Subject: Pneumatic rotary table, size 50

Hello,

We sell automation components from a web shop, mostly to small machine builders. They ask for a pneumatic rotary table that swings a gripper or fixture between two end positions. We would take 10,000 a year at no more than €180 each.

It should swing 190 degrees and give 4.6 N m at 0.5 MPa; the supply is dry air up to 0.6 MPa. Taken singly, the table bears 451 N pressing (46 kg), 296 N pulling, 314 N sideways and 9.7 N m of tilt. A load of 0.0094 kg m2 arriving at 450 degrees a second must stop softly. Keep it within 225 mm long, 95 mm wide and 2.4 kg. An 8 mm tube must pass through the axis.

Most returns come from bolts that don't line up and end positions that people can't set. Each end must be set from outside with hand tools, from the full swing down to none, against a scale. Whatever cushions the stops must be replaceable with the unit bolted down. It works indoors in oil mist. Parcels get thrown about, so leave nothing slender to bend.

It must fit existing fixtures:
- Tool face 66 mm above the base, with a 35 H9 recess, eight M8 on a 55 mm circle and a 5 mm dowel; a 77 h9 locating boss below it.
- Two mounting holes 100 mm apart, for M10 from above or M12 from below; four M8 on top at 100 x 50 mm; a 26 H9 centring bore in the base; 5 mm dowels in both faces.
- R 1/8 fittings on one end, 63 mm apart and 37.5 mm up, with M5 side ports as a second choice.
- 4 mm round magnetic switches along the sides.

We assume a general machine shop with presses and gear cutting, and the usual suppliers of castings, forgings, extrusions, sheet metal, plastics, rubber, sintered parts, heat treatment, coatings and catalogue parts.

Regards,
Product manager, automation components

---

**Turning air into 4.6 N m under a 66 mm face**

The torque, the swing and the fixed face height shape this unit. I want a rack and pinion, because a piston moving in a straight line gives a cushion something to push against. A vane would be shorter, but it has corners to seal and no straight stroke.

A hollow pinion for an 8 mm tube can't be very small. I take a 10 mm hole and a pitch radius of 10.5 mm. Then 190 degrees needs 10.5 x 3.316 = 34.8 mm of stroke.

One piston could do the work, but it would need a 35.4 mm bore. With 3 mm of wall above and below, that takes 41.4 mm of height, and the upper bearing's seat has to lie at about 38 mm to keep the face at 66. Keeping a 25 mm bore and doubling the pinion's radius doubles the stroke instead. The unit then grows by at least 35 mm, to 239 mm or more, over the 225 allowed.

So two 25 mm pistons run side by side, with racks on opposite sides of one pinion. Each gives 491 mm2 x 0.5 MPa = 245 N. The ideal torque is 2 x 245 x 0.0105 = 5.15 N m, and I count on nine tenths, 4.64 N m. While the table turns, the racks push the pinion opposite ways, so their forces nearly cancel at its bearings. Against a stop both push it the same way, with 589 N at 0.6 MPa.

**Stops that can be set and replaced**

Catalogue shock absorbers do the cushioning. One along each side, struck by an arm on the table, would make the unit at least 80 + 2 x 14 = 108 mm wide, against 95, with the rods in the open. One at each end of a single bore would add 52 mm at both ends, 256 mm in all.

The pistons move in opposite directions, so I can put one absorber in front of each, both at the port end. Each stops one direction, and its rod stays inside the cylinder. The absorber's front face is the hard stop. It screws through the cover on an M14 x 1.5 thread, so one turn shifts that end by 1.5 / 10.5 rad = 8.2 degrees. Screwing both in to mid-stroke leaves no swing. A nut locks each one, and a worn absorber comes out from outside.

At 0.6 MPa both pistons push on one absorber with 589 N. Over its 11 mm stroke that is 6.5 J, and the load adds 0.29 J. I buy a 14 J type.

**Air to the far end**

Both ports are on one end, yet each must feed the near end of one bore and the far end of the other. Outside pipes would catch in a parcel. Instead a 4 mm gallery runs along each upper edge of the body. At 450 degrees a second a piston moves 82 mm/s, so its gallery carries air at 491 x 82 / 12.6 = 3.2 m/s, which is slow.

The two ways have to cross. The absorbers fill the middle of the port cover, so the crossing goes into the far cover: two channels closed by a plate, over one shaped seal.

**Body and covers**

Bores, galleries and switch grooves all run lengthwise, so the body is an extrusion in 6063-T6, sawn to 121 mm. That is an 86 mm piston plus its stroke. Milling it from solid would cut away two bores' worth of metal 10,000 times a year, which the price doesn't allow. The bores are finished by boring and honing, and the body is anodised.

The mounting threads stand between the bores, and the seals run past them. I set the bores 40 mm apart, which leaves 2.06 mm of wall at the end of the full M12 thread and 1.57 mm where the tap runs out. The absorbers stand 38 mm apart.

The covers are die-cast in A380 and nickel plated, with the air rooms cored. They are 15.5 mm thick, and a boss in the port cover gives each absorber 14 mm of thread. Two pins at each end hold the covers 0.3 mm clear of the mounting face. The gaskets are 1.5 mm nitrile squeezed to 1.2; nitrile suits the oil mist.

**Racks, pinion and bearings**

The pistons are cold-drawn 303 stainless steel. Hardened steel would carry more on the teeth, but it would draw off the field of the magnet that works the switches. At 0.6 MPa I estimate 440 to 540 MPa on the flanks, against about 570 for bar of 230 HB. That is thin, and needs a life test. Slowing the load adds to the flank pressure and to the bearings' loads, so both have to be worked out with the absorber's peak force before release.

Acetal rings keep the pistons off the bores. At the end of the stroke the more loaded one takes about 124 N, or 124 / (24.8 x 4) = 1.3 MPa. Bought lip seals sit outside them. They come no nearer than 19.2 mm to the middle, and the gear window ends at 11.2 mm.

The pinion has 14 teeth of module 1.5 in 42CrMo4. With its flange in one piece, the teeth would have to be shaped up to a collar. Hobbing right through is quicker, so the flange is a separate piece pressed onto a hexagon.

A 35 x 55 x 10 mm ball bearing under the table takes thrust both ways, and a 17 x 26 x 5 mm one steadies the foot, 36.5 mm below. A side load of 314 N at the face puts 314 x 59.5 / 36.5 = 512 N on the upper bearing and 198 N on the lower. The tilt puts 9.7 / 0.0365 = 266 N on each. The racks at a stop add 589 x 21 / 36.5 = 339 N on the lower bearing and 250 N on the upper, so at rest the lower one sees up to 605 N. Static ratings are about 7 kN and 0.9 kN. A pull of 296 N goes through a retainer ring with six M4 screws, 49 N each. The ring's rim is the 77 h9 boss.

The table is turned from 6061-T6, with a scale on its rim. Six M6 screws hold it, and their heads leave 12 mm clear round the 10 mm hole.

**Putting it together**

The lower bearing goes in from above, then the pistons without seals. Each seal enters from its own end, so none crosses the gear window. The shim, the pinion with its flange and upper bearing, the retainer and the table follow from above. The covers, plugs and absorbers come last. There is no cable in the unit; switch leads leave along the side grooves.

**Check against the email**

- Swing: met, 190 degrees, each end adjustable to mid-swing from outside with 12 and 19 mm spanners.
- Torque: 4.64 N m on paper with an assumed 0.9 efficiency; to be tested, as there is almost no margin. The absorber's return spring also takes from it over the last 60 degrees, and has to be counted.
- Dry air up to 0.6 MPa: even over a whole 80 x 46 mm end it pushes with 2.2 kN, against about 17 kN of preload in four M6 screws, so the covers hold. Bores, seals and teeth are greased; how long that lasts is to be tested.
- Table loads, each taken singly: at rest the bearings hold by the sums above, and so do the retainer's screws, with 49 N each against about 2.5 kN of preload. 451 N pressing is small against the 1.75 kN, a quarter of its static rating, that the upper bearing takes along its axis. The tilt also bends the pressed hexagon with 266 N x 29.7 mm = 7.9 N m, and the racks at a stop add 250 N x 6.8 mm = 1.7 N m, so that joint is to be tested.
- Soft stop at 450 degrees a second: 6.8 J against 14 J; softness to be tested.
- Size: met, 203.7 mm long and 85.4 mm wide over absorbers and plugs.
- Mass: met, estimated at 2.05 kg against 2.4.
- Tube: met, 10 mm hole.
- Scale, and cushions replaced in place: met.
- Fixtures, ports and switches: the patterns are met. The top M8 threads have only 7 mm of full thread, since their floors lie 0.85 mm from the bores; the screw length and torque that they bear must be worked out and given to the buyer. The switching points are to be tested.
- Oil mist: to be tested. Nitrile seals suit it, and both bearings have rubbing ones on both sides. Plain shields won't stop liquid, and oil can also reach the lower bearing down the 10 mm hole. The drag of these seals comes out of the 5.15 - 4.64 = 0.51 N m that I allow for friction.
- Parcels: the rods are enclosed, but the 14 mm absorber bodies stand out 52 mm. A packed drop is to be tested; if one bends, they need a guard.
- Price: not costed; parts and assembly still have to be priced against the €180. The extruded body, cast covers, through-hobbed pinion and unhardened racks serve it.

Two places need a leak test on every unit. The washer under each absorber nut must close on thread and flats alike, and the 6 mm rib between the far cover's channels freezes late and may be porous.

design.py (build123d, millimetres) builds the pieces and their assembly, and ends with product, the parts list, where each made piece names the folder of its shop programs. Its other words: bodies: what moves as one, the first standing still; joins: how the copies of a body hold; joints: a tree, each at 0 in the pose drawn; after: joints that move first; holds_by: the pair that keeps a setting, or hand, or load; flexible: thin and springy; stops: copies that meet at the end of a range; couples: gears, screws, belts and cables; followers: pushed along until they touch; order: each copy with the way it comes from, and how far; show: about six seconds of the product at work; stands: false if it is held, hung or bolted down; mounted: what a wall, door or bench holds; comes_out: pulls right out; carries: the load of its use; yearly: how many are made in a year; spec: the ratings, loads, sizes and flows of such a product; drives: what moves each axis; tools: tool points with their payload. Part 1 of 2:

FILE: design.py
"""Pneumatic rotary table: two 25 mm rack pistons swing a 75 mm table through 190 degrees between two shock absorbers."""
import math

from build123d import *


# Body
WIDTH, HEIGHT, LENGTH, COVER_T = 80, 46, 152, 15.5
END_Y = LENGTH / 2 - COVER_T
BORE_D, BORE_X, BORE_Z = 25, 20, 22  # the bores stand wider than the absorbers, which leaves a wall each side of the mounting threads
BORE_LEAD = 0.4  # 30 degree lead-in for the seals, which go in heel first
GALLERY_D, GALLERY_X, GALLERY_Z = 4, 32.5, 37.5  # air to the far cover
GROOVE_D, GROOVE_MOUTH, GROOVE_X, GROOVE_ZS = 4.2, 3, 37.5, (14.5, 29.5)  # for 4 mm round magnetic switches
FLUTES, FLUTE_DEPTH = ((19, 25), (34.5, 42)), 1  # shallow bands along each side
BASE_FLUTE, BASE_FLUTE_DEPTH = (15, 33.5), 0.5  # a shallow band along the base under each bore
END_CHAMFER = 0.4  # the seam between the body and each cover
MOUNT_Y, MOUNT_D, MOUNT_CBORE_D, MOUNT_CBORE_DEPTH = 50, 10.5, 18, 10.5  # for M10 socket screws from above
BASE_THREAD, BASE_THREAD_DEPTH = 12, 18  # the same holes from below
TOP_HOLE_X, TOOL_THREAD = 25, 8
TOP_THREAD_DEPTH = 7
TOP_TAP_ROOM = 1.5  # pitches under the tap in these holes, which keeps their floors clear of the bores
SLOT_W, SLOT_PLAY, SLOT_DEPTH = 5, 2, 5.5  # oblong holes for 5 mm dowels
TOP_SLOT_R, TOP_SLOT_ANGLE, BASE_SLOT_R = 45, 135, 33
EDGE, LEAD, TAP_SINK = 0.3, 0.5, 0.2  # broken edges, lead-in chamfers, and the countersink where a gasket lies close
FIT_AIM = 0.02  # h9 and H9 faces are cut this much a side into their tolerance, which leaves room for the anodising

# Metric threads: pitch and tap drill. Each thread depth is that of the full thread
PITCH = {2: 0.4, 4: 0.7, 5: 0.8, 6: 1, 8: 1.25, 12: 1.75, 14: 1.5}
TAP_DRILL = {2: 1.6, 4: 3.3, 5: 4.2, 6: 5, 8: 6.8, 14: 12.5}
DRILL_POINT = 140
TAP_LEAD, TAP_ROOM = 1.5, 1.6  # pitches: a bottoming tap goes this far past the full thread, and the drill this far past the tap

# Bearings: bore, outside, width, inner ring's outside
TOP_BEARING, TOP_BEARING_Z = (35, 55, 10, 41), 38  # 6907, which locates the table both ways
LOW_BEARING, LOW_BEARING_Z = (17, 26, 5, 19.9), 4  # 6803, in which the pinion floats
BEARING_TOP_Z = TOP_BEARING_Z + TOP_BEARING[2]
SHIM_ID, SHIM_OD, SHIM_T = 45, 54.8, 0.2  # DIN 988, under the upper bearing: chosen from 0.1 to 0.3 in steps of 0.05, to make up the bearing's width
TOP_SEAT_Z = TOP_BEARING_Z - SHIM_T
BALL_SHARE, BALL_PLAY = 0.55, 0.03  # a ball's diameter over the section's height, and its room in the raceway
RELIEF_D, RELIEF_Z = 49, 35.7  # clears the bearing's seals and the flange's collar
FLANGE_D, JOURNAL_D = TOP_BEARING[0] + 0.015, LOW_BEARING[0] - 0.01  # the flange is m5 in the upper bearing, the pinion g5 in the lower one
JOURNAL_L = LOW_BEARING[2] + 0.3  # its shoulder stands clear of the lower bearing
TOP_SEAT_D, LOW_SEAT_D = TOP_BEARING[1] + 0.02, LOW_BEARING[1] - 0.01  # H7 and N7 once anodised
GEAR_ROOM_D, LIP_D = 27, 24  # the lower bearing drops through the gear room, and is pressed down onto a lip
CENTRING_D, CENTRING_DEPTH = 26.02, 3  # 26 H9 centring bore in the base

# Rack and pinion
MODULE, TEETH, SHIFT, PRESSURE_ANGLE, BACKLASH = 1.5, 14, 0.5, 20, 0.06
PITCH_R = MODULE * TEETH / 2
TIP_R, ROOT_R = PITCH_R + MODULE * (1 + SHIFT), PITCH_R - MODULE * (1.25 - SHIFT)
RACK_LINE = BORE_X - PITCH_R - MODULE * SHIFT  # from the piston's axis
RACK_PITCH, RACK_GAPS = math.pi * MODULE, 11
RACK_HALF = 29.8  # with an absorber backed out, a piston lands on the plate before a tooth meets the end of this flat
SWING, TURNED = 190, 67.5
MM_PER_DEGREE = math.radians(PITCH_R)
STROKE, RACK_SHIFT = SWING * MM_PER_DEGREE, TURNED * MM_PER_DEGREE
UNDERCUT_W, UNDERCUT_DEPTH = 1.1, 0.2  # where the grinding wheel runs out
FLANGE_Z, COLLAR_D, COLLAR_T = 45.5, 39, 1.8  # the face that the table is bolted to, and the collar under the upper bearing
FLANGE_H = FLANGE_Z - TOP_BEARING_Z + COLLAR_T
TEETH_FROM, TEETH_TO, SHOULDER_D = 6, FLANGE_Z - FLANGE_H - LOW_BEARING_Z, 19.5
# The flange is a piece of its own, pressed onto a hexagon on the pinion, so that the hob runs clear through the teeth
HEX_FLATS, HEX_TIGHT, HEX_CORNERS, HEX_FILLET, HEX_LEAD = 13, 0.04, 14.4, 0.4, 1
HEX_MOUTH = 15.2  # the flange's lead-in, which clears the fillet
PINION_H = TEETH_TO + FLANGE_H - 0.2  # the hexagon ends under the flange's face
DOWEL_D, DOWEL_L, DOWEL_R, DOWEL_ANGLE = 3, 8, 14.3, 15
DOWEL_TIGHT, DOWEL_FREE = DOWEL_D - 0.02, DOWEL_D + 0.03  # its holes in the flange and in the table
DOWEL_DRILL, REAM_ROOM, TABLE_DOWEL_DEPTH = 2.8, 0.8, 4.6

# Rack piston, from its middle outward
PISTON_D, PISTON_HALF = 24.5, 43
WEAR_AT, WEAR_W, WEAR_ID, WEAR_OD, WEAR_GAP, WEAR_PLAY = 31, 4, 22, 24.8, 1, 0.2
SEAL_AT, SEAL_ROOM, SEAL_ID, SEAL_W, SEAL_LIP = 36.6, 3, 19, 2.6, 0.25
SPIGOT_AT, SPIGOT_D = SEAL_AT + SEAL_ROOM, 14
KEEPER_D, KEEPER_BORE, KEEPER_T = 24, 14.2, 1.52
PUSH_NUT_D, PUSH_NUT_T, PUSH_NUT_H, PUSH_NUT_BITE = 21, 0.3, 1.1, 0.15
MAGNET_D, MAGNET_H, MAGNET_TOP = 6, 3, 12  # the neodymium disc stands on edge, poles along the stroke, as the switches sense the field along their grooves
MAGNET_SLOT_L, MAGNET_SLOT_W = 8, 3.3  # with room for the glue on both faces

# Bearing retainer
RING_D, RING_H, RING_FILLET = 77, 7.5, 0.8  # 77 h9 locating boss; it seats flat on the body
RING_NIP = 0.02  # on the bearing's outer ring; the shim keeps it between 0 and 0.05
RING_TOP_Z, RING_POCKET = HEIGHT + RING_H, BEARING_TOP_Z - HEIGHT - RING_NIP
RING_BORE, RING_RELIEF, RING_PLAY = 41, 0.7, 0.06
RING_SCREW, RING_SCREW_L, RING_SCREW_R = 4, 10, 33.5
RING_SCREW_ANGLES = (45, 90, 135, 225, 270, 315)  # none stands over a gallery
RING_HOLE_D, RING_CBORE_D, RING_CBORE_DEPTH, RING_THREAD_DEPTH = 4.5, 8, 4.2, 8
INDEX_LINES, INDEX_TOOL_D, INDEX_DEPTH = 4, 1.587, 0.2

# Table
TABLE_D, TABLE_T, TABLE_TOP_Z, TABLE_CHAMFER = 75, 12, 66, 1  # 75 h9 rim
TABLE_H = TABLE_TOP_Z - FLANGE_Z
RECESS_D, RECESS_DEPTH, WELL_D, WELL_DEPTH = 35, 5, 33, 12  # 35 H9 centring recess
HOLLOW_D = 10
HUB_D, PILOT_H, PILOT_PLAY = 40, BEARING_TOP_Z - FLANGE_Z, 0.04
TOOL_HOLES, TOOL_HOLE_R = 8, 27.5
TABLE_SLOT_R, TABLE_SLOT_ANGLE = 26.5, -22.5
TABLE_SCREWS, TABLE_SCREW, TABLE_SCREW_L, TABLE_SCREW_R, TABLE_SCREW_ANGLE, TABLE_HOLE_D = 6, 6, 16, 11, -15, 6.4
TICK_ANGLES = (2, 4, 6, 8, 10, 15, 20, 25, 30, 35, 37, 39, 41, 43)  # after the long tick at each tapped hole
TICK_SHORT, TICK_LONG, SCALE_EDGE = 3.3, 4.6, 0.2
TICK_TOOL_D, TICK_DEPTH = 0.794, 0.18  # the ticks are as wide as the smallest cutter leaves them

# Covers: x across, y up, z out from the joint face
COVER_INSET, COVER_CORNER, COVER_EDGE, NOTCH_W = 0.3, 0.7, 0.8, 4.2
DRAFT, CORE_DRAFT = 1, 2.5
COVER_SCREWS = [(side * x, z) for x, z in ((14, 38.8), (32, 7.2)) for side in (-1, 1)]
COVER_SCREW, COVER_SCREW_L, COVER_THREAD_DEPTH = 6, 20, 12.5
COVER_HOLE_D, COVER_CBORE_D, COVER_CBORE_DEPTH = 6.4, 10.6, 6.2
COVER_PIN_X, COVER_PIN_Z, COVER_PIN_HOLE_D, COVER_PIN_DEPTH = 24.5, 4, 3.1, 4.8  # two pins in each end of the body keep the cover clear of the mounting face
CORE_DEPTH, SMALL_CORE_DEPTH, CORE_FILLET, POCKET_CORNER = 12, 9.5, 0.8, 1.8  # lightening pockets
PORT_POCKETS = [[(21, 2.8), (21, 7.4), (11.7, 7.4), (3.2, 15.5), (3.2, 19.8)], [(3.2, 24.2), (3.2, 28.5), (6.5, 32.5), (6.5, 43)]]  # the right half of each outline
PORT_TOP_POCKET, FAR_TOP_POCKET, SIDE_POCKET_X, SIDE_POCKET_L, SMALL_POCKET_W = (23, 41.3), (20, 34.3), 36.4, 7, 3.6
FAR_POCKETS = [(-14, 7, 14, 8), (11, 7, 20, 8), (0, 39.7, 13, 6.6), (-23.2, 41, 4.6, 4.6), (23.2, 41, 4.6, 4.6), (-26, 18.3, 9, 6.5), (-34.7, 22, 4.6, 7.6), (34.5, 22, 5, 7.6)]  # x, y, width, height
PORT_X, PORT_Z, PORT_CSK_D = 31.5, 37.5, 11.8
PORT_D, PORT_PITCH, PORT_DRILL, PORT_DEPTH = 9.728, 0.907, 8.6, 8.5  # ISO 7-1 Rp 1/8, the parallel thread for the same R 1/8 fittings as the tapered Rc 1/8
SIDE_PORT, SIDE_PORT_AT, SIDE_THREAD_DEPTH, SIDE_SEAT_D, SIDE_SEAT_X = 5, COVER_T - 10, 5, 8.5, 39.4
CHAMBER_D, CHAMBER_DEPTH, CHANNEL_W, CHANNEL_DEPTH = 24, 6.5, 4, 7
BOSS_D, BOSS_AT = 19, 1.5  # a boss in each chamber makes the absorber's thread one diameter long

# Gaskets, plate and shaped seal
GASKET_T, GASKET_ROOM, GASKET_R, GASKET_ARM_R, GASKET_FILLET, GASKET_PLAY = 1.5, 1.2, 15, 6, 3, 0.2
EYE_R, EYE_HOLE_D = 5.8, 5.6  # round each gallery the squeezed rubber spreads both ways, and leaves the air its full bore
WINDOW_D, SCREW_NOTCH_D, BRIDGE_W = 22.2, 6.6, 3.5
PLATE_T = 1.9
PLATE_SEAT = GASKET_ROOM + PLATE_T
PLATE_SCREW, PLATE_SCREW_L, PLATE_THREAD_DEPTH, PLATE_HOLE_D, PLATE_CSK_D = 2, 6, 5, 2.2, 3.8
PLATE_SCREWS = [(0, BORE_Z + 11.5), (-3, BORE_Z - 11.5)]  # the lower one stands aside, so that the plate fits one way only
KEY_X, KEY_W, KEY_L = 4.5, 4, 2.5  # its tab lies in a pocket of the cover; turned over, it lands on a rib
CROSS_X, CROSS_RISE, CROSS_TURN_X, CROSS_BEND = 16, 5, 26, 5
STEP_W, STEP_DEPTH, CORD_W, CORD_H, CORD_PLAY, CORD_FILLET, TIE_W = 8, 2, 1.5, 2.5, 0.1, 0.4, 2

# Shock absorbers with their nuts, and the side plugs
ABSORBER_X = 19  # each meets its piston's end a little inward of the middle
ABSORBER_D, ABSORBER_L, ABSORBER_CORE_D, ABSORBER_NOSE, ABSORBER_TAIL = 14, 67.3, 12.2, 1.5, 4.5  # M14 x 1.5
ABSORBER_FLATS, ABSORBER_FLATS_FROM, ABSORBER_TURNS = 12, 30.5, (0, 11)  # a 12 mm spanner sets the swing
ROD_D, ROD_STROKE, ROD_L, ROD_HEAD_D, ROD_HEAD_T = 5, 11, 24, 8, 3
STOP_Y = PISTON_HALF + STROKE / 2
WASHER_D, WASHER_T, WASHER_RIM, WASHER_FACE_D = 24, 3, 2.2, 22.5
WASHER_BORE, WASHER_LIP_D, WASHER_LIP_T = 19, 11.5, 1.8  # its nitrile lip is narrower than the thread's root and the flats
WASHER_BEAD, WASHER_BEAD_W = 0.3, 2  # with its beads pressed flat, the nitrile fills ring, thread and both countersinks
NUT_FLATS, NUT_H, NUT_FLANGE_D, NUT_FLANGE_T, NUT_CONE, NUT_TURNS = 19, 12.5, 24, 2, 2, (5, 10)
PLUG_FLATS, PLUG_HEAD, PLUG_L, PLUG_GASKET_D, PLUG_GASKET_T = 7, 2.7, 4, 7.8, 0.6

# Socket screws: head diameter, key
SOCKET_HEAD = {4: (7, 3), 6: (10, 5)}
KNURLS, KNURL_DEPTH = 36, 0.12  # round the heads of the table's screws
ON_FLOOR = (Align.CENTER, Align.CENTER, Align.MIN)


def tan(degrees):
    return math.tan(math.radians(degrees))


def polar(r, degrees):
    return r * math.cos(math.radians(degrees)), r * math.sin(math.radians(degrees))


def both(x, y):
    """A place and its mirror image across x = 0."""
    return [(-x, y), (x, y)]


BORES, GALLERIES, PORTS = both(BORE_X, BORE_Z), both(GALLERY_X, GALLERY_Z), both(PORT_X, PORT_Z)
ABSORBERS, COVER_PINS = both(ABSORBER_X, BORE_Z), both(COVER_PIN_X, COVER_PIN_Z)
MOUNT_HOLES = [(0, -MOUNT_Y), (0, MOUNT_Y)]
TOP_HOLES = both(TOP_HOLE_X, -MOUNT_Y) + both(TOP_HOLE_X, MOUNT_Y)
RING_SCREWS = [polar(RING_SCREW_R, a) for a in RING_SCREW_ANGLES]
TABLE_SCREW_PLACES = [polar(TABLE_SCREW_R, TABLE_SCREW_ANGLE + k * 360 / TABLE_SCREWS) for k in range(TABLE_SCREWS)]
TOOL_HOLE_PLACES = [polar(TOOL_HOLE_R, k * 360 / TOOL_HOLES) for k in range(TOOL_HOLES)]
DOWEL_AT = polar(DOWEL_R, DOWEL_ANGLE)
HEXAGON_TURN = TABLE_SCREW_ANGLE + 30  # a flat faces each screw
PINION_UNDERCUT, FLANGE_UNDERCUT = (LOW_BEARING[0] / 2 - UNDERCUT_DEPTH, JOURNAL_L - UNDERCUT_W), (TOP_BEARING[0] / 2 - UNDERCUT_DEPTH, COLLAR_T)


def turned(profile):
    """The solid that a list of (radius, z) sweeps about z."""
    with BuildPart(mode=Mode.PRIVATE) as solid:
        with BuildSketch(Plane.XZ):
            with BuildLine():
                Polyline(*profile, close=True)
            make_face()
        revolve(axis=Axis.Z)
    return solid.part


def blind_hole(d, depth, drill, drill_depth, mouth, flat=False):
    """A hole down from z = 0: countersunk to mouth, d wide to depth, and drilled on to a point or a flat floor."""
    sink, point = (mouth - d) / 2, 0 if flat else drill / 2 / tan(DRILL_POINT / 2)
    step = [(d / 2, -depth), (drill / 2, -depth)] if d > drill else []
    return turned([(0, 0), (mouth / 2, 0), (d / 2, -sink), *step, (drill / 2, -drill_depth), (0, -drill_depth - point)])


def tap_depth(pitch, depth):
    return depth + TAP_LEAD * pitch


def drill_depth(pitch, depth, room=TAP_ROOM):
    return tap_depth(pitch, depth) + room * pitch


def tapped_hole(thread, depth, sink=LEAD, flat=False, room=TAP_ROOM):
    pitch = PITCH[thread]
    return blind_hole(thread, tap_depth(pitch, depth), TAP_DRILL[thread], drill_depth(pitch, depth, room), thread + 2 * sink, flat)


def dowel_hole(d, depth):
    return blind_hole(d, depth, DOWEL_DRILL, depth + REAM_ROOM, DOWEL_D + 2 * EDGE)


def pin_slot(r, angle):
    """An oblong dowel hole that starts at radius r and runs outward."""
    with BuildSketch(mode=Mode.PRIVATE) as slot:
        with Locations(polar(r + SLOT_PLAY / 2, angle)):
            SlotCenterToCenter(SLOT_PLAY, SLOT_W, rotation=angle)
    return slot.sketch


def body_section(bore_d=BORE_D):
    """The extruded section: two bores, two galleries, two switch grooves and two flutes a side, and two flutes in the base."""
    with BuildSketch(mode=Mode.PRIVATE) as section:
        Rectangle(WIDTH, HEIGHT, align=(Align.CENTER, Align.MIN))
        fillet(section.vertices(), LEAD)
        with Locations(*BORES):
            Circle(bore_d / 2, mode=Mode.SUBTRACT)
        with Locations(*GALLERIES):
            Circle(GALLERY_D / 2, mode=Mode.SUBTRACT)
        for z in GROOVE_ZS:
            with Locations(*both(GROOVE_X, z)):
                Circle(GROOVE_D / 2, mode=Mode.SUBTRACT)
            with Locations(*both(WIDTH / 2, z)):
                Rectangle(WIDTH - 2 * GROOVE_X, GROOVE_MOUTH, mode=Mode.SUBTRACT)
        for low, high in FLUTES:
            for side in (-1, 1):
                with Locations(Location((side * WIDTH / 2, (low + high) / 2), side * 90)):
                    Trapezoid(high - low, FLUTE_DEPTH, 45, align=(Align.CENTER, Align.MIN), mode=Mode.SUBTRACT)
        with Locations(*both(sum(BASE_FLUTE) / 2, 0)):
            Trapezoid(BASE_FLUTE[1] - BASE_FLUTE[0], BASE_FLUTE_DEPTH, 45, align=(Align.CENTER, Align.MIN), mode=Mode.SUBTRACT)
    return section.sketch


def make_body():
    top, base = Plane.XY.offset(HEIGHT), Plane.XY.rotated((0, 180, 0))
    ends = [Plane.XZ.offset(END_Y), Plane.XZ.rotated((0, 0, 180)).offset(END_Y)]
    seat_r, room_r, low_r, centring_r = TOP_SEAT_D / 2, GEAR_ROOM_D / 2, LOW_SEAT_D / 2, CENTRING_D / 2
    low_top = LOW_BEARING_Z + LOW_BEARING[2]
    gear_room = turned([(0, 0), (centring_r + LEAD, 0), (centring_r, LEAD), (centring_r, CENTRING_DEPTH), (LIP_D / 2, CENTRING_DEPTH), (LIP_D / 2, LOW_BEARING_Z),
                        (low_r, LOW_BEARING_Z), (low_r, low_top), (room_r, low_top + LEAD), (room_r, RELIEF_Z), (RELIEF_D / 2, RELIEF_Z),
                        (RELIEF_D / 2, TOP_SEAT_Z), (seat_r, TOP_SEAT_Z), (seat_r, HEIGHT - LEAD), (seat_r + LEAD, HEIGHT), (0, HEIGHT)])
    floor, tapped = HEIGHT - MOUNT_CBORE_DEPTH, tap_depth(PITCH[BASE_THREAD], BASE_THREAD_DEPTH)
    mount_hole = turned([(0, 0), (BASE_THREAD / 2 + LEAD, 0), (BASE_THREAD / 2, LEAD), (BASE_THREAD / 2, tapped), (MOUNT_D / 2, tapped),
                         (MOUNT_D / 2, floor), (MOUNT_CBORE_D / 2, floor), (MOUNT_CBORE_D / 2, HEIGHT - EDGE), (MOUNT_CBORE_D / 2 + EDGE, HEIGHT), (0, HEIGHT)])
    bore_lead = turned([(0, 0), (BORE_D / 2 + BORE_LEAD, 0), (BORE_D / 2 - BORE_LEAD, -2 * BORE_LEAD / tan(30)), (0, -2 * BORE_LEAD / tan(30))])
    top_hole, ring_hole = tapped_hole(TOOL_THREAD, TOP_THREAD_DEPTH, flat=True, room=TOP_TAP_ROOM), tapped_hole(RING_SCREW, RING_THREAD_DEPTH, EDGE)
    cover_hole, pin_hole = tapped_hole(COVER_SCREW, COVER_THREAD_DEPTH, TAP_SINK), dowel_hole(DOWEL_TIGHT, DOWEL_L / 2)
    with BuildPart() as body:
        Box(WIDTH, 2 * END_Y, HEIGHT, align=ON_FLOOR)
        chamfer(body.faces().filter_by(Plane.XZ).edges(), END_CHAMFER)
        extrude(Plane.XZ * body_section(), END_Y, both=True, mode=Mode.INTERSECT)
        add(gear_room, mode=Mode.SUBTRACT)
        with Locations(*MOUNT_HOLES):
            add(mount_hole, mode=Mode.SUBTRACT)
        with Locations(top):
            with Locations(*TOP_HOLES):
                add(top_hole, mode=Mode.SUBTRACT)
            with Locations(*RING_SCREWS):
                add(ring_hole, mode=Mode.SUBTRACT)
        with Locations(*ends):
            with Locations(*BORES):
                add(bore_lead, mode=Mode.SUBTRACT)
            with Locations(*COVER_SCREWS):
                add(cover_hole, mode=Mode.SUBTRACT)
            with Locations(*COVER_PINS):
                add(pin_hole, mode=Mode.SUBTRACT)
        extrude(top * pin_slot(TOP_SLOT_R, TOP_SLOT_ANGLE), -SLOT_DEPTH, mode=Mode.SUBTRACT)
        extrude(base * pin_slot(BASE_SLOT_R, 90), -SLOT_DEPTH, mode=Mode.SUBTRACT)
    return body.part


def gasket_outline(grow=0.0):
    """Both bores with an arm to each gallery: the shape of the plate, and of the recesses for it and the gaskets."""
    with BuildSketch(mode=Mode.PRIVATE) as outline:
        with Locations((0, BORE_Z)):
            SlotCenterToCenter(2 * BORE_X, 2 * (GASKET_R + grow))
        for bore, gallery in zip(BORES, GALLERIES):
            SlotCenterPoint((Vector(bore) + Vector(gallery)) / 2, gallery, 2 * (GASKET_ARM_R + grow))
        roots = [v for v in outline.vertices() if abs(v.X) > BORE_X + 0.1 and abs(math.hypot(abs(v.X) - BORE_X, v.Y - BORE_Z) - GASKET_R - grow) < 1e-3 and v.Y > BORE_Z + 0.1]
        fillet(roots, GASKET_FILLET - grow)
    return outline.sketch


def cover_outline():
    """The body's outline, with a notch that lets the switches into each groove."""
    with BuildSketch(mode=Mode.PRIVATE) as outline:
        with Locations((0, HEIGHT / 2)):
            Rectangle(WIDTH - 2 * COVER_INSET, HEIGHT - 2 * COVER_INSET)
        fillet(outline.vertices(), COVER_CORNER + COVER_EDGE)
        for z in GROOVE_ZS:
            with Locations(*both(WIDTH / 2, z)):
                SlotCenterToCenter(WIDTH - 2 * GROOVE_X, NOTCH_W, mode=Mode.SUBTRACT)
    return outline.sketch


def cover_blank():
    """What both die-cast covers share: the drafted block and the cored screw holes."""
    seat = COVER_T - COVER_CBORE_DEPTH
    screw_hole = turned([(0, 0), (COVER_HOLE_D / 2, 0), (COVER_HOLE_D / 2 + seat * tan(CORE_DRAFT), seat), (COVER_CBORE_D / 2, seat),
                         (COVER_CBORE_D / 2 + COVER_CBORE_DEPTH * tan(CORE_DRAFT), COVER_T), (0, COVER_T)])
    with BuildPart(mode=Mode.PRIVATE) as blank:
        extrude(cover_outline(), COVER_T, taper=DRAFT)
        chamfer(blank.faces().sort_by(Axis.Z)[-1].edges(), COVER_EDGE)
        with Locations(*COVER_SCREWS):
            add(screw_hole, mode=Mode.SUBTRACT)
    return blank.part


def cover_pin_holes():
    """The holes for the body's two pins, drilled from the joint face."""
    hole = blind_hole(COVER_PIN_HOLE_D, COVER_PIN_DEPTH, COVER_PIN_HOLE_D, COVER_PIN_DEPTH, COVER_PIN_HOLE_D + 2 * EDGE)
    return [Plane((x, y, 0), z_dir=(0, 0, -1)) * hole for x, y in COVER_PINS]


def core(outline, depth):
    """Drafted pockets with rounded floors, from the joint face into a cover."""
    pockets = []
    for face in outline.faces():
        with BuildPart(mode=Mode.PRIVATE) as pocket:
            extrude(face, depth, dir=(0, 0, 1))
            draft(pocket.faces().filter_by(Plane.XY, reverse=True), Plane.XY, CORE_DRAFT)
            fillet(pocket.edges().group_by(Axis.Z)[-1], CORE_FILLET)
        pockets.append(pocket.part)
    return pockets


def port_cover_cores():
    """(outline, depth) of each cored room: the air chambers round and over the bosses, their channels, and the lightening pockets."""
    with BuildSketch(mode=Mode.PRIVATE) as chambers:
        with Locations(*ABSORBERS):
            Circle(CHAMBER_D / 2)
            Circle(BOSS_D / 2, mode=Mode.SUBTRACT)
    with BuildSketch(mode=Mode.PRIVATE) as over_bosses:
        with Locations(*ABSORBERS):
            Circle((CHAMBER_D + BOSS_D) / 4)
    with BuildSketch(mode=Mode.PRIVATE) as channels:
        for chamber, gallery in zip(ABSORBERS, GALLERIES):
            inner = Vector(chamber) + (Vector(gallery) - Vector(chamber)).normalized() * CHAMBER_D / 2
            SlotCenterPoint((inner + Vector(gallery)) / 2, gallery, CHANNEL_W)
    with BuildSketch(mode=Mode.PRIVATE) as middle:
        for half in PORT_POCKETS:
            Polygon(*half, *[(-x, y) for x, y in half[::-1]], align=None)
        fillet(middle.vertices(), POCKET_CORNER)
    with BuildSketch(mode=Mode.PRIVATE) as small:
        with Locations(*both(*PORT_TOP_POCKET)):
            Circle(SMALL_POCKET_W / 2)
        with Locations(*both(SIDE_POCKET_X, BORE_Z)):
            SlotOverall(SIDE_POCKET_L, SMALL_POCKET_W, rotation=90)
    return [(chambers.sketch, CHAMBER_DEPTH), (over_bosses.sketch, BOSS_AT), (channels.sketch, CHANNEL_DEPTH), (middle.sketch, CORE_DEPTH), (small.sketch, SMALL_CORE_DEPTH)]


def make_port_cover():
    outside = Plane.XY.offset(COVER_T)
    sides = [Plane((side * SIDE_SEAT_X, PORT_Z, SIDE_PORT_AT), z_dir=(side, 0, 0)) for side in (-1, 1)]
    port = blind_hole(PORT_D, tap_depth(PORT_PITCH, PORT_DEPTH), PORT_DRILL, drill_depth(PORT_PITCH, PORT_DEPTH), PORT_CSK_D)
    side_port = tapped_hole(SIDE_PORT, SIDE_THREAD_DEPTH, TAP_SINK)
    with BuildPart() as cover:
        add(cover_blank())
        for outline, depth in port_cover_cores():
            add(core(outline, depth), mode=Mode.SUBTRACT)
        extrude(gasket_outline(GASKET_PLAY), GASKET_ROOM, mode=Mode.SUBTRACT)
        add(cover_pin_holes(), mode=Mode.SUBTRACT)
        with Locations(outside):
            with Locations(*ABSORBERS):
                CounterSinkHole(ABSORBER_D / 2, ABSORBER_D / 2 + EDGE, COVER_T, 90)
            with Locations(*PORTS):
                add(port, mode=Mode.SUBTRACT)
        with Locations(*sides):
            Cylinder(SIDE_SEAT_D / 2, 1, align=ON_FLOOR, mode=Mode.SUBTRACT)
            add(side_port, mode=Mode.SUBTRACT)
    return cover.part


def crossovers(width):
    """The far cover's two channels: each leads from one gallery to the opposite bore."""
    lean = (GALLERY_X - BORE_X) / (GALLERY_Z - BORE_Z)
    high, low = BORE_Z + CROSS_RISE, BORE_Z - CROSS_RISE
    ways = [[GALLERIES[0], (-BORE_X - lean * CROSS_RISE, high), (CROSS_X, high)],
            [GALLERIES[1], (CROSS_TURN_X, BORE_Z + (CROSS_TURN_X - BORE_X) / lean), (CROSS_TURN_X, low), (-CROSS_X, low)]]
    with BuildSketch(mode=Mode.PRIVATE) as channels:
        for way in ways:
            with BuildLine():
                FilletPolyline(*way, radius=CROSS_BEND)
                offset(amount=width / 2)
            make_face()
    return channels.sketch


def seal_groove():
    """The room for the shaped seal, from the far cover's joint face to the step on which it lies."""
    with BuildPart(mode=Mode.PRIVATE) as groove:
        with BuildSketch():
            add(crossovers(STEP_W))
            with Locations((0, BORE_Z)):
                Rectangle(TIE_W + 1, 2 * CROSS_RISE)
        extrude(amount=PLATE_SEAT + STEP_DEPTH, dir=(0, 0, 1))
        fillet(groove.edges().group_by(Axis.Z)[-1], CORD_FILLET + CORD_PLAY)
    return groove.part


def far_cover_cores():
    """(outline, depth) of each cored room: the crossover channels and the lightening pockets."""
    with BuildSketch(mode=Mode.PRIVATE) as pockets:
        for x, y, width, height in FAR_POCKETS:
            with Locations((x, y)):
                RectangleRounded(width, height, POCKET_CORNER)
    with BuildSketch(mode=Mode.PRIVATE) as small:
        with Locations(*both(*FAR_TOP_POCKET)):
            Circle(SMALL_POCKET_W / 2)
    return [(crossovers(CHANNEL_W), CORE_DEPTH), (pockets.sketch, CORE_DEPTH), (small.sketch, SMALL_CORE_DEPTH)]


def make_far_cover():
    screw_hole = tapped_hole(PLATE_SCREW, PLATE_THREAD_DEPTH, TAP_SINK)
    with BuildPart() as cover:
        add(cover_blank())
        for outline, depth in far_cover_cores():
            add(core(outline, depth), mode=Mode.SUBTRACT)
        extrude(gasket_outline(GASKET_PLAY), PLATE_SEAT, mode=Mode.SUBTRACT)
        add(seal_groove(), mode=Mode.SUBTRACT)
        add(cover_pin_holes(), mode=Mode.SUBTRACT)
        with Locations(*[Plane((x, y, PLATE_SEAT), z_dir=(0, 0, -1)) for x, y in PLATE_SCREWS]):
            add(screw_hole, mode=Mode.SUBTRACT)
    return cover.part


def plate_outline():
    """The recess's outline, notched for the upper cover screws, with the tab that keys it."""
    with BuildSketch(mode=Mode.PRIVATE) as outline:
        add(gasket_outline())
        with Locations(*COVER_SCREWS[:2]):
            Circle(SCREW_NOTCH_D / 2, mode=Mode.SUBTRACT)
        fillet([v for v in outline.vertices() if 0 < abs(v.X) < BORE_X - 0.1 and abs(v.Y - BORE_Z - GASKET_R) < 1e-3], 1)
        with Locations((KEY_X, BORE_Z - GASKET_R)):
            Rectangle(KEY_W, 2 * KEY_L)
        fillet([v for v in outline.vertices() if abs(v.X - KEY_X) < KEY_W and v.Y < BORE_Z], 1)
    return outline.sketch


PLATE_AIR_HOLES = GALLERIES + [(CROSS_X, BORE_Z + CROSS_RISE), (-CROSS_X, BORE_Z - CROSS_RISE)]


def make_plate():
    with BuildPart() as plate:
        extrude(plate_outline(), PLATE_T)
        with Locations(*PLATE_AIR_HOLES):
            Hole(GALLERY_D / 2)
        with Locations(*[Plane((x, y, 0), z_dir=(0, 0, -1)) for x, y in PLATE_SCREWS]):
            CounterSinkHole(PLATE_HOLE_D / 2, PLATE_CSK_D / 2, PLATE_T, 90)
    return plate.part


def gasket_loops():
    """A narrow loop round each bore with an arm out to its gallery, and a bridge between the two."""
    with BuildSketch(mode=Mode.PRIVATE) as loops:
        with Locations(*BORES):
            Circle(GASKET_R)
        with Locations((0, BORE_Z)):
            Rectangle(2 * BORE_X, BRIDGE_W)
        for bore, gallery in zip(BORES, GALLERIES):
            SlotCenterPoint((Vector(bore) + Vector(gallery)) / 2, gallery, 2 * EYE_R)
        fillet([v for v in loops.vertices() if abs(abs(v.Y - BORE_Z) - BRIDGE_W / 2) < 1e-3], 1)
        with Locations(*COVER_SCREWS[:2]):
            Circle(SCREW_NOTCH_D / 2, mode=Mode.SUBTRACT)
        with Locations(*BORES):
            Circle(WINDOW_D / 2, mode=Mode.SUBTRACT)
    return loops.sketch


def make_far_gasket():
    """Each gallery has an eye of its own, shut off from the bore beside it."""
    with BuildPart() as gasket:
        extrude(gasket_loops(), GASKET_T)
        with Locations(*GALLERIES):
            Hole(EYE_HOLE_D / 2)
    return gasket.part


def make_port_gasket():
    """Each gallery is open to the bore beside it."""
    with BuildPart() as gasket:
        with BuildSketch():
            add(gasket_loops())
            for bore, gallery in zip(BORES, GALLERIES):
                SlotCenterPoint((Vector(bore) + Vector(gallery)) / 2, gallery, EYE_HOLE_D, mode=Mode.SUBTRACT)
        extrude(amount=GASKET_T)
    return gasket.part


def make_shaped_seal():
    """A loop round each crossover channel, and a tie that makes them one piece."""
    outer = STEP_W - 2 * CORD_PLAY
    with BuildPart() as seal:
        with BuildSketch():
            add(crossovers(outer))
            with Locations((0, BORE_Z)):
                Rectangle(TIE_W, 2 * CROSS_RISE)
            add(crossovers(outer - 2 * CORD_W), mode=Mode.SUBTRACT)
        extrude(amount=CORD_H)
        fillet(seal.faces().filter_by(Plane.XY).edges(), CORD_FILLET)
    return seal.part


def piston_half():
    """(radius, z) from the piston's middle to its end: wear ring groove, seal step, spigot."""
    r, groove_end = PISTON_D / 2, WEAR_AT + WEAR_W + WEAR_PLAY
    return [(r, WEAR_AT), (WEAR_ID / 2, WEAR_AT), (WEAR_ID / 2, groove_end), (r, groove_end), (r, SEAL_AT - EDGE), (r - EDGE, SEAL_AT), (SEAL_ID / 2, SEAL_AT),
            (SEAL_ID / 2, SPIGOT_AT - LEAD), (SEAL_ID / 2 - LEAD * tan(30), SPIGOT_AT), (SPIGOT_D / 2, SPIGOT_AT), (SPIGOT_D / 2, PISTON_HALF - LEAD), (SPIGOT_D / 2 - LEAD, PISTON_HALF)]


def make_rack_piston():
    half = piston_half() + [(0, PISTON_HALF)]
    blank = turned([(r, -z) for r, z in half[::-1]] + half)
    tip, root = RACK_LINE + MODULE, RACK_LINE - 1.25 * MODULE
    floor_w = RACK_PITCH / 2 + BACKLASH - 2.5 * MODULE * tan(PRESSURE_ANGLE)
    with BuildPart() as piston:
        add(blank)
        with BuildSketch(Plane.XZ):
            with Locations((tip, 0)):
                Rectangle(PISTON_D, 2 * RACK_HALF, align=(Align.MIN, Align.CENTER))
            with Locations((root, 0)):
                with GridLocations(0, RACK_PITCH, 1, RACK_GAPS):
                    Trapezoid(floor_w + 2 * (tip - root) * tan(PRESSURE_ANGLE), tip - root, 90 - PRESSURE_ANGLE, rotation=90, align=(Align.CENTER, Align.MAX))
        extrude(amount=PISTON_D, both=True, mode=Mode.SUBTRACT)
        with BuildSketch(Plane.YZ.offset(MAGNET_D - MAGNET_TOP)):
            SlotOverall(MAGNET_SLOT_L, MAGNET_SLOT_W)
        extrude(amount=-PISTON_D, mode=Mode.SUBTRACT)
    return piston.part


def make_wear_ring():
    with BuildPart() as ring:
        with BuildSketch():
            Circle(WEAR_OD / 2)
            Circle(WEAR_ID / 2, mode=Mode.SUBTRACT)
            Rectangle(WEAR_OD, WEAR_GAP, align=(Align.MIN, Align.CENTER), mode=Mode.SUBTRACT)
        extrude(amount=WEAR_W)
    return ring.part


def make_seal_retainer():
    with BuildPart() as retainer:
        Cylinder(KEEPER_D / 2, KEEPER_T, align=ON_FLOOR)
        Hole(KEEPER_BORE / 2)
    return retainer.part


def pinion_profile():
    """(radius, z) of the blank from its lower end up: journal, shoulder, teeth, and the spigot for the flange."""
    journal, spigot = JOURNAL_D / 2, HEX_CORNERS / 2
    return [(journal - LEAD, 0), (journal, LEAD), (journal, JOURNAL_L), (SHOULDER_D / 2, JOURNAL_L), (SHOULDER_D / 2, TEETH_FROM), (TIP_R - 1, TEETH_FROM), (TIP_R, TEETH_FROM + 1),
            (TIP_R, TEETH_TO - EDGE), (TIP_R - EDGE, TEETH_TO), (spigot, TEETH_TO), (spigot, PINION_H - HEX_LEAD), (spigot - HEX_LEAD, PINION_H)]


def tooth_gap():
    """The gap between two involute teeth, about the x axis."""
    angle = math.radians(PRESSURE_ANGLE)
    base_r = PITCH_R * math.cos(angle)
    at_pitch = (math.pi * MODULE / 2 - 2 * SHIFT * MODULE * math.tan(angle) + BACKLASH) / (2 * PITCH_R)

    def flank(r):
        slope = math.acos(min(base_r / r, 1))
        return polar(r, math.degrees(at_pitch + math.tan(slope) - slope - math.tan(angle) + angle))

    points = [flank(base_r + (TIP_R + 0.3 - base_r) * k / 5) for k in range(6)]
    with BuildSketch(mode=Mode.PRIVATE) as gap:
        with BuildLine():
            Polyline((ROOT_R, 0), (ROOT_R, flank(ROOT_R)[1]), points[0])
            Spline(*points)
            Line(points[-1], (TIP_R + 0.3, 0))
            mirror(about=Plane.XZ)
        make_face()
    return gap.sketch


def undercut(place):
    with BuildPart(mode=Mode.PRIVATE) as groove:
        with BuildSketch(Plane.XZ):
            with Locations(place):
                Rectangle(1, UNDERCUT_W, align=(Align.MIN, Align.MIN))
        revolve(axis=Axis.Z)
    return groove.part


def make_pinion():
    bore, gap = HOLLOW_D / 2, tooth_gap()
    blank = turned(pinion_profile() + [(bore + EDGE, PINION_H), (bore, PINION_H - EDGE), (bore, LEAD), (bore + LEAD, 0)])
    with BuildPart(mode=Mode.PRIVATE) as flat:
        with Locations(((HEX_FLATS + HEX_TIGHT) / 2, 0, TEETH_TO)):
            Box(2, HEX_FLATS, FLANGE_H, align=(Align.MIN, Align.CENTER, Align.MIN))
        fillet(flat.edges().filter_by(Axis.Y).group_by(Axis.Z)[0].sort_by(Axis.X)[0], HEX_FILLET)
    with BuildPart() as pinion:
        add(blank)
        fillet([e for e in pinion.edges().filter_by(GeomType.CIRCLE) if abs(e.radius - HEX_CORNERS / 2) < 1e-3 and e.arc_center.Z < TEETH_TO + 1], HEX_FILLET)
        add(undercut(PINION_UNDERCUT), mode=Mode.SUBTRACT)
        with PolarLocations(0, TABLE_SCREWS, TABLE_SCREW_ANGLE):
            add(flat.part, mode=Mode.SUBTRACT)
        with BuildSketch(Plane.XY.offset(JOURNAL_L)):
            with PolarLocations(0, TEETH, 180 / TEETH):
                add(gap)
        extrude(amount=TEETH_TO - JOURNAL_L, mode=Mode.SUBTRACT)
    return pinion.part


def flange_profile():
    """(radius, z) from the table's seat down: journal and collar."""
    journal = FLANGE_D / 2
    return [(journal - LEAD, FLANGE_H), (journal, FLANGE_H - LEAD), (journal, COLLAR_T), (COLLAR_D / 2, COLLAR_T), (COLLAR_D / 2, 0)]


def flange_hexagon():
    with BuildSketch(mode=Mode.PRIVATE) as hexagon:
        RegularPolygon(HEX_FLATS / 2, 6, major_radius=False, rotation=HEXAGON_TURN)
    return hexagon.sketch


def make_pinion_flange():
    pilot, pin_hole = HEX_FLATS / 2 - LEAD, dowel_hole(DOWEL_TIGHT, DOWEL_L / 2)
    blank = turned(flange_profile() + [(HEX_MOUTH / 2, 0), (pilot, HEX_MOUTH / 2 - pilot), (pilot, FLANGE_H)])
    with BuildPart() as flange:
        add(blank)
        add(undercut(FLANGE_UNDERCUT), mode=Mode.SUBTRACT)
        extrude(flange_hexagon(), FLANGE_H, mode=Mode.SUBTRACT)
        with Locations(Plane.XY.offset(FLANGE_H)):
            with Locations(*TABLE_SCREW_PLACES):
                CounterSinkHole(TABLE_SCREW / 2, TABLE_SCREW / 2 + EDGE, FLANGE_H, 90)
            with Locations(DOWEL_AT):
                add(pin_hole, mode=Mode.SUBTRACT)
    return flange.part


def retainer_inside():
    """(radius, z) from the underside up: the pocket that centres the ring on the bearing and clamps its outer ring."""
    seat, relief = (TOP_BEARING[1] + RING_PLAY) / 2, RING_POCKET + RING_RELIEF
    return [(seat + EDGE, 0), (seat, EDGE), (seat, RING_POCKET), (RELIEF_D / 2, RING_POCKET), (RELIEF_D / 2, relief), (RING_BORE / 2, relief), (RING_BORE / 2, RING_H)]


def make_bearing_retainer():
    r = RING_D / 2
    blank = turned(retainer_inside() + [(r, RING_H), (r, EDGE), (r - EDGE, 0)])
    with BuildPart() as ring:
        add(blank)
        fillet(ring.edges().group_by(Axis.Z)[-1].sort_by(SortBy.RADIUS)[-1], RING_FILLET)
        with Locations(*[(x, y, RING_H) for x, y in RING_SCREWS]):
            CounterBoreHole(RING_HOLE_D / 2, RING_CBORE_D / 2, RING_CBORE_DEPTH)
        with PolarLocations(r + INDEX_TOOL_D / 2 - INDEX_DEPTH, INDEX_LINES):
            Cylinder(INDEX_TOOL_D / 2, RING_H, align=ON_FLOOR, mode=Mode.SUBTRACT)
    return ring.part


def table_hub():
    """(radius, z) from the hub's end to the rim: the pilot enters the bearing and seats on the flange, and the shoulder shuts the inner ring in."""
    pilot, under = (TOP_BEARING[0] - PILOT_PLAY) / 2, TABLE_H - TABLE_T
    return [(pilot - LEAD, 0), (pilot, LEAD), (pilot, PILOT_H), (HUB_D / 2, PILOT_H), (HUB_D / 2, under), (TABLE_D / 2 - SCALE_EDGE, under), (TABLE_D / 2, under + SCALE_EDGE)]


def table_recess():
    """(radius, z) from the top face down to the screws' floor."""
    step, floor = TABLE_H - RECESS_DEPTH, TABLE_H - WELL_DEPTH
    return [(RECESS_D / 2 + TABLE_CHAMFER, TABLE_H), (RECESS_D / 2, TABLE_H - TABLE_CHAMFER), (RECESS_D / 2, step), (WELL_D / 2 + EDGE, step), (WELL_D / 2, step - EDGE), (WELL_D / 2, floor)]


def make_table():
    r, bore, under, floor = TABLE_D / 2, HOLLOW_D / 2, TABLE_H - TABLE_T, TABLE_H - WELL_DEPTH
    blank = turned(table_hub() + [(r, TABLE_H - TABLE_CHAMFER), (r - TABLE_CHAMFER, TABLE_H)] + table_recess() + [(bore + LEAD, floor), (bore, floor - LEAD), (bore, LEAD), (bore + LEAD, 0)])
    top, tick_r = Plane.XY.offset(TABLE_H), r + TICK_TOOL_D / 2 - TICK_DEPTH
    pin_hole = dowel_hole(DOWEL_FREE, TABLE_DOWEL_DEPTH)
    with BuildPart() as table:
        add(blank)
        with Locations(top):
            with Locations(*TOOL_HOLE_PLACES):
                CounterSinkHole(TOOL_THREAD / 2, TOOL_THREAD / 2 + LEAD, TABLE_T, 90)
        with Locations(*TABLE_SCREW_PLACES):
            Hole(TABLE_HOLE_D / 2)
        extrude(top * pin_slot(TABLE_SLOT_R, TABLE_SLOT_ANGLE), -SLOT_DEPTH, mode=Mode.SUBTRACT)
        with Locations(Plane((*DOWEL_AT, 0), z_dir=(0, 0, -1))):
            add(pin_hole, mode=Mode.SUBTRACT)
        for angles, length in (((0,), TICK_LONG), (TICK_ANGLES, TICK_SHORT)):
            with Locations(*[(*polar(tick_r, a + k * 360 / TOOL_HOLES), under) for k in range(TOOL_HOLES) for a in angles]):
                Cylinder(TICK_TOOL_D / 2, length, align=ON_FLOOR, mode=Mode.SUBTRACT)
    return table.part

# Bought parts

def ball_track(bore, outside, width, play=0.0):
    """The room that a bearing's balls sweep."""
    with BuildPart(mode=Mode.PRIVATE) as track:
        with Locations((0, 0, width / 2)):
            Torus((bore + outside) / 4, BALL_SHARE * (outside - bore) / 4 + play)
    return track.part


def make_inner_ring(bore, outside, width, land):
    r, c = bore / 2, width * 0.06
    with BuildPart() as ring:
        add(turned([(r + c, 0), (land / 2, 0), (land / 2, width), (r + c, width), (r, width - c), (r, c)]))
        add(ball_track(bore, outside, width, BALL_PLAY), mode=Mode.SUBTRACT)
    return ring.part


def make_outer_ring(bore, outside, width, land):
    """The outer ring with its balls and seals, whose lips are drawn just clear of the inner ring that they rub on."""
    r, c, seal, lip = outside / 2, width * 0.06, land / 2 + 0.1, (outside - land + bore) / 2
    with BuildPart() as ring:
        add(turned([(seal, c), (lip, c), (lip, 0), (r - c, 0), (r, c), (r, width - c), (r - c, width), (lip, width), (lip, width - c), (seal, width - c)]))
        add(ball_track(bore, outside, width))
    return ring.part


def make_shim():
    with BuildPart() as shim:
        Cylinder(SHIM_OD / 2, SHIM_T, align=ON_FLOOR)
        Hole(SHIM_ID / 2)
    return shim.part


def make_socket_screw(d, length, knurled=False):
    """ISO 4762."""
    head_d, key = SOCKET_HEAD[d]
    with BuildPart() as screw:
        Cylinder(head_d / 2, d, align=ON_FLOOR)
        fillet(screw.edges().sort_by(Axis.Z)[-1], d / 10)
        with Locations((0, 0, -length)):
            Cylinder(d / 2, length, align=ON_FLOOR)
        chamfer(screw.edges().sort_by(Axis.Z)[0], d / 10)
        with BuildSketch(Plane.XY.offset(d)):
            RegularPolygon(key / 2, 6, major_radius=False)
        extrude(amount=-0.55 * d, mode=Mode.SUBTRACT)
        if knurled:
            with BuildSketch(Plane.XY.offset(d / 8)):
                with PolarLocations(head_d / 2 + KNURL_DEPTH, KNURLS):
                    RegularPolygon(2 * KNURL_DEPTH, 4)
            extrude(amount=0.7 * d, mode=Mode.SUBTRACT)
    return screw.part


def make_plate_screw():
    """ISO 7046 countersunk cross-head screw; its top face is z = 0."""
    r, head = PLATE_SCREW / 2, PLATE_CSK_D / 2
    blank = turned([(0, 0), (head, 0), (r, r - head), (r, 0.2 - PLATE_SCREW_L), (r - 0.2, -PLATE_SCREW_L), (0, -PLATE_SCREW_L)])
    with BuildPart() as screw:
        add(blank)
        with BuildSketch():
            Rectangle(1.9, 0.5)
            Rectangle(0.5, 1.9)
        extrude(amount=-0.7, mode=Mode.SUBTRACT)
    return screw.part


def make_dowel():
    with BuildPart() as pin:
        Cylinder(DOWEL_D / 2, DOWEL_L, align=ON_FLOOR)
        chamfer(pin.edges().filter_by(GeomType.CIRCLE), EDGE)
    return pin.part


def make_magnet():
    with BuildPart() as magnet:
        Cylinder(MAGNET_D / 2, MAGNET_H, align=ON_FLOOR)
        chamfer(magnet.edges().filter_by(GeomType.CIRCLE), 0.2)
    return magnet.part


def make_piston_seal():
    """A U-cup whose lips point to +z, toward the air; they are drawn as moulded, before bore and piston press them in."""
    inner, outer, w = SEAL_ID / 2, BORE_D / 2, SEAL_W
    return turned([(inner + 0.1, 0), (outer - 0.1, 0), (outer + SEAL_LIP, w - 0.4), (outer - 0.1, w), (outer - 0.8, w), (outer - 1.3, w / 2),
                   (inner + 1.3, w / 2), (inner + 0.8, w), (inner + 0.1, w), (inner - SEAL_LIP, w - 0.4)])


def make_push_nut():
    """A ring with six sprung claws, drawn as they stand before the spigot spreads them."""
    bite, knee = SPIGOT_D / 2 - PUSH_NUT_BITE, SPIGOT_D / 2 + 1.8
    blank = turned([(PUSH_NUT_D / 2, 0), (PUSH_NUT_D / 2, PUSH_NUT_T), (knee, PUSH_NUT_T), (bite, PUSH_NUT_H), (bite, PUSH_NUT_H - PUSH_NUT_T), (knee, 0)])
    with BuildPart() as nut:
        add(blank)
        with PolarLocations(knee - 1.7, 6):
            Box(3, 1.5, 4, mode=Mode.SUBTRACT)
    return nut.part


def make_shock_absorber():
    """The sealed body: its front face, z = 0, is the hard stop. The thread is drawn from the sealing washer outward, and is plain inside the cover."""
    r, core, pitch = ABSORBER_D / 2, ABSORBER_CORE_D / 2, PITCH[ABSORBER_D]
    tail, guide = ABSORBER_L - ABSORBER_TAIL, ROD_L - ROD_STROKE - ROD_HEAD_T
    bare = LENGTH / 2 - pitch - STOP_Y
    rod_r, room_r = ROD_D / 2 + 0.03, ROD_HEAD_D / 2 + 0.05
    blank = turned([(rod_r, 0), (core - EDGE, 0), (core, EDGE), (core, ABSORBER_NOSE), (r, ABSORBER_NOSE + r - core), (r, tail - r + core), (core, tail), (core, ABSORBER_L - LEAD),
                    (core - LEAD, ABSORBER_L), (2.3, ABSORBER_L), (2.3, ABSORBER_L - 1.5), (0, ABSORBER_L - 1.5),
                    (0, ROD_L + 0.5), (room_r, ROD_L + 0.5), (room_r, guide), (rod_r, guide)])
    root, crest, floor = ABSORBER_FLATS / 2 - 0.04, r + 0.05, 0.07
    with BuildPart(mode=Mode.PRIVATE) as groove:
        with BuildSketch(Plane.XZ):
            Polygon((root, -floor), (crest, -floor - (crest - root) * tan(30)), (crest, floor + (crest - root) * tan(30)), (root, floor), align=None)
        sweep(path=Edge.make_helix(pitch, pitch, r), is_frenet=True)
    with BuildPart() as absorber:
        add(blank)
        with Locations(*[(side * (ABSORBER_FLATS / 2 + 1), 0, ABSORBER_FLATS_FROM) for side in (-1, 1)]):
            Box(2, ABSORBER_D, tail - ABSORBER_FLATS_FROM, align=ON_FLOOR, mode=Mode.SUBTRACT)
        for k in range(math.ceil((tail - bare) / pitch)):
            with Locations(Location((0, 0, bare + k * pitch), 40)):
                add(groove.part, mode=Mode.SUBTRACT)
        with Locations((0, 0, tail)):  # the thread ends at the plain tail
            Cylinder(core, ABSORBER_TAIL - 2, align=ON_FLOOR)
        with Locations((0, 0, ABSORBER_L - 1.5)):  # the oil filler screw
            Cylinder(1.9, 1.2, align=ON_FLOOR)
        with BuildSketch(Plane.XY.offset(ABSORBER_L)):
            RegularPolygon(1, 6, major_radius=False)
        extrude(amount=-1.3, mode=Mode.SUBTRACT)
    return absorber.part


def make_absorber_rod():
    r, head = ROD_D / 2, ROD_HEAD_D / 2
    return turned([(0, 0), (r - EDGE, 0), (r, EDGE), (r, ROD_L - ROD_HEAD_T), (head, ROD_L - ROD_HEAD_T), (head, ROD_L), (0, ROD_L)])


def make_sealing_washer():
    """The thread seal's steel ring, which takes the nut's force and shuts the rubber in."""
    bore, r, face = WASHER_BORE / 2, WASHER_D / 2, WASHER_FACE_D / 2
    return turned([(bore, 0), (r - EDGE, 0), (r, EDGE), (r, WASHER_RIM - EDGE), (r - EDGE, WASHER_RIM), (face, WASHER_RIM), (face, WASHER_T), (bore, WASHER_T)])


def make_washer_lip():
    """The nitrile bonded into that ring, as moulded: the nut flattens its beads, which drives the lip into the thread's root and onto the flats."""
    bond, middle = WASHER_BORE / 2, WASHER_T / 2
    half = [(bond, middle), (bond - WASHER_BEAD_W / 2, middle + WASHER_BEAD), (bond - WASHER_BEAD_W, middle), (ABSORBER_D / 2, WASHER_LIP_T / 2), (WASHER_LIP_D / 2, WASHER_LIP_T / 2)]
    return turned([(r, middle + z) for r, z in half] + [(r, middle - z) for r, z in half[::-1]])


def make_flange_nut():
    flat, corner, flange = NUT_FLATS / 2, NUT_FLATS / 2 / math.cos(math.radians(30)) - EDGE, NUT_FLANGE_D / 2
    crown = turned([(0, 0), (corner, 0), (corner, NUT_H - 1.4), (flat - 0.5, NUT_H), (0, NUT_H)])
    with BuildPart() as nut:
        with BuildSketch():
            RegularPolygon(flat, 6, major_radius=False)
        extrude(amount=NUT_H)
        add(crown, mode=Mode.INTERSECT)
        add(turned([(0, 0), (flange, 0), (flange, NUT_FLANGE_T - 0.3), (flat - 0.3, NUT_FLANGE_T + NUT_CONE), (0, NUT_FLANGE_T + NUT_CONE)]))
        fillet([e for e in nut.edges().filter_by(GeomType.CIRCLE) if abs(e.radius - flange) < 1e-3], 0.7)
        with Locations((0, 0, NUT_H)):
            CounterSinkHole(ABSORBER_D / 2, ABSORBER_D / 2 + LEAD, NUT_H, 90)
    return nut.part


def make_side_plug():
    """M5 plug with a hexagon head and a cross slot."""
    crown = turned([(0, 0), (PLUG_FLATS * 0.6, 0), (PLUG_FLATS * 0.6, PLUG_HEAD - 1.1), (PLUG_FLATS / 2 - 0.6, PLUG_HEAD), (0, PLUG_HEAD)])
    with BuildPart() as plug:
        with BuildSketch():
            RegularPolygon(PLUG_FLATS / 2, 6, major_radius=False)
        extrude(amount=PLUG_HEAD)
        add(crown, mode=Mode.INTERSECT)
        with Locations((0, 0, -PLUG_L)):
            Cylinder(SIDE_PORT / 2, PLUG_L, align=ON_FLOOR)
        chamfer(plug.edges().sort_by(Axis.Z)[0], LEAD)
        with BuildSketch(Plane.XY.offset(PLUG_HEAD)):
            Rectangle(1, 2 * PLUG_FLATS)
            Rectangle(4.5, 1)
        extrude(amount=-1.3, mode=Mode.SUBTRACT)
    return plug.part


def make_plug_gasket():
    with BuildPart() as gasket:
        Cylinder(PLUG_GASKET_D / 2, PLUG_GASKET_T, align=ON_FLOOR)
        Hole(SIDE_PORT / 2 + 0.05)
    return gasket.part


# Places
PORT_END = Location(Plane.XZ.offset(END_Y))
FAR_END = Rot(Z=180) * PORT_END
TABLE_TURN = Rot(Z=TURNED)
PISTONS = [Rot(Z=turn) * Pos(-BORE_X, -RACK_SHIFT, BORE_Z) * Rot(X=90) for turn in (0, 180)]
PISTON_ENDS = [piston * flip for piston in PISTONS for flip in (Rot(X=0), Rot(X=180))]
ABSORBER_AXES = [Pos(x, 0, z) * Rot(X=90) for x, z in ABSORBERS]
ROD_TIPS = [max(PISTON_HALF + shift, STOP_Y - ROD_STROKE) for shift in (RACK_SHIFT, -RACK_SHIFT)]
PIN_PLACES = [TABLE_TURN * Pos(*DOWEL_AT, FLANGE_Z)] + [end * Pos(x, y) for end in (PORT_END, FAR_END) for x, y in COVER_PINS]
SIDE_PORTS = [Pos(side * SIDE_SEAT_X, -END_Y - SIDE_PORT_AT, PORT_Z) * Rot(Y=side * 90) * Rot(Z=90) for side in (-1, 1)]

if __name__ == "__main__":
    piston, wear_ring, seal, keeper, push_nut, magnet = make_rack_piston(), make_wear_ring(), make_piston_seal(), make_seal_retainer(), make_push_nut(), make_magnet()
    absorber, rod, washer, nut, plug, plug_gasket = make_shock_absorber(), make_absorber_rod(), make_sealing_washer(), make_flange_nut(), make_side_plug(), make_plug_gasket()
    cover_screw, ring_screw = make_socket_screw(COVER_SCREW, COVER_SCREW_L), make_socket_screw(RING_SCREW, RING_SCREW_L)
    table_screw, plate_screw, pin, washer_lip = make_socket_screw(TABLE_SCREW, TABLE_SCREW_L, knurled=True), make_plate_screw(), make_dowel(), make_washer_lip()
    assembly = Compound(children=[
        Location() * make_body(),  # Body-1
        PORT_END * make_port_cover(),  # Port cover-1
        FAR_END * make_far_cover(),  # Far cover-1
        PORT_END * Pos(Z=(GASKET_ROOM - GASKET_T) / 2) * make_port_gasket(),  # Port gasket-1
        FAR_END * Pos(Z=(GASKET_ROOM - GASKET_T) / 2) * make_far_gasket(),  # Far gasket-1
        FAR_END * Pos(Z=GASKET_ROOM) * make_plate(),  # Plate-1
        FAR_END * Pos(Z=PLATE_SEAT + (STEP_DEPTH - CORD_H) / 2) * make_shaped_seal(),  # Shaped seal-1
        *[FAR_END * Pos(x, y, GASKET_ROOM) * Rot(X=180) * plate_screw for x, y in PLATE_SCREWS],  # Plate screw
        *[end * Pos(x, y, COVER_T - COVER_CBORE_DEPTH) * cover_screw for end in (PORT_END, FAR_END) for x, y in COVER_SCREWS],  # Cover screw
        *[place * piston for place in PISTONS],  # Rack piston
        *[place * Pos(MAGNET_D / 2 - MAGNET_TOP, 0, -MAGNET_H / 2) * magnet for place in PISTONS],  # Magnet
        *[end * Pos(Z=WEAR_AT + WEAR_PLAY / 2) * wear_ring for end in PISTON_ENDS],  # Wear ring
        *[end * Pos(Z=SEAL_AT) * seal for end in PISTON_ENDS],  # Piston seal
        *[end * Pos(Z=SPIGOT_AT) * keeper for end in PISTON_ENDS],  # Seal retainer
        *[end * Pos(Z=SPIGOT_AT + KEEPER_T) * push_nut for end in PISTON_ENDS],  # Push-on nut
        TABLE_TURN * Pos(Z=LOW_BEARING_Z) * make_pinion(),  # Pinion-1
        TABLE_TURN * Pos(Z=FLANGE_Z - FLANGE_H) * make_pinion_flange(),  # Pinion flange-1
        Pos(Z=LOW_BEARING_Z) * make_inner_ring(*LOW_BEARING),  # Lower bearing inner ring-1
        Pos(Z=LOW_BEARING_Z) * make_outer_ring(*LOW_BEARING),  # Lower bearing outer ring-1
        Pos(Z=TOP_BEARING_Z) * make_inner_ring(*TOP_BEARING),  # Upper bearing inner ring-1
        Pos(Z=TOP_BEARING_Z) * make_outer_ring(*TOP_BEARING),  # Upper bearing outer ring-1
        Pos(Z=TOP_SEAT_Z) * make_shim(),  # Bearing shim-1
        Pos(Z=HEIGHT) * make_bearing_retainer(),  # Bearing retainer-1
        *[Pos(x, y, RING_TOP_Z - RING_CBORE_DEPTH) * ring_screw for x, y in RING_SCREWS],  # Retainer screw
        *[place * Pos(Z=-DOWEL_L / 2) * pin for place in PIN_PLACES],  # Parallel pin
        TABLE_TURN * Pos(Z=FLANGE_Z) * make_table(),  # Table-1
        *[TABLE_TURN * Pos(x, y, TABLE_TOP_Z - WELL_DEPTH) * table_screw for x, y in TABLE_SCREW_PLACES],  # Table screw
        *[axis * Pos(Z=STOP_Y) * Rot(Z=90 - turn) * absorber for axis, turn in zip(ABSORBER_AXES, ABSORBER_TURNS)],  # Shock absorber
        *[axis * Pos(Z=tip) * rod for axis, tip in zip(ABSORBER_AXES, ROD_TIPS)],  # Absorber rod
        *[axis * Pos(Z=LENGTH / 2) * washer for axis in ABSORBER_AXES],  # Sealing washer
        *[axis * Pos(Z=LENGTH / 2) * washer_lip for axis in ABSORBER_AXES],  # Washer lip
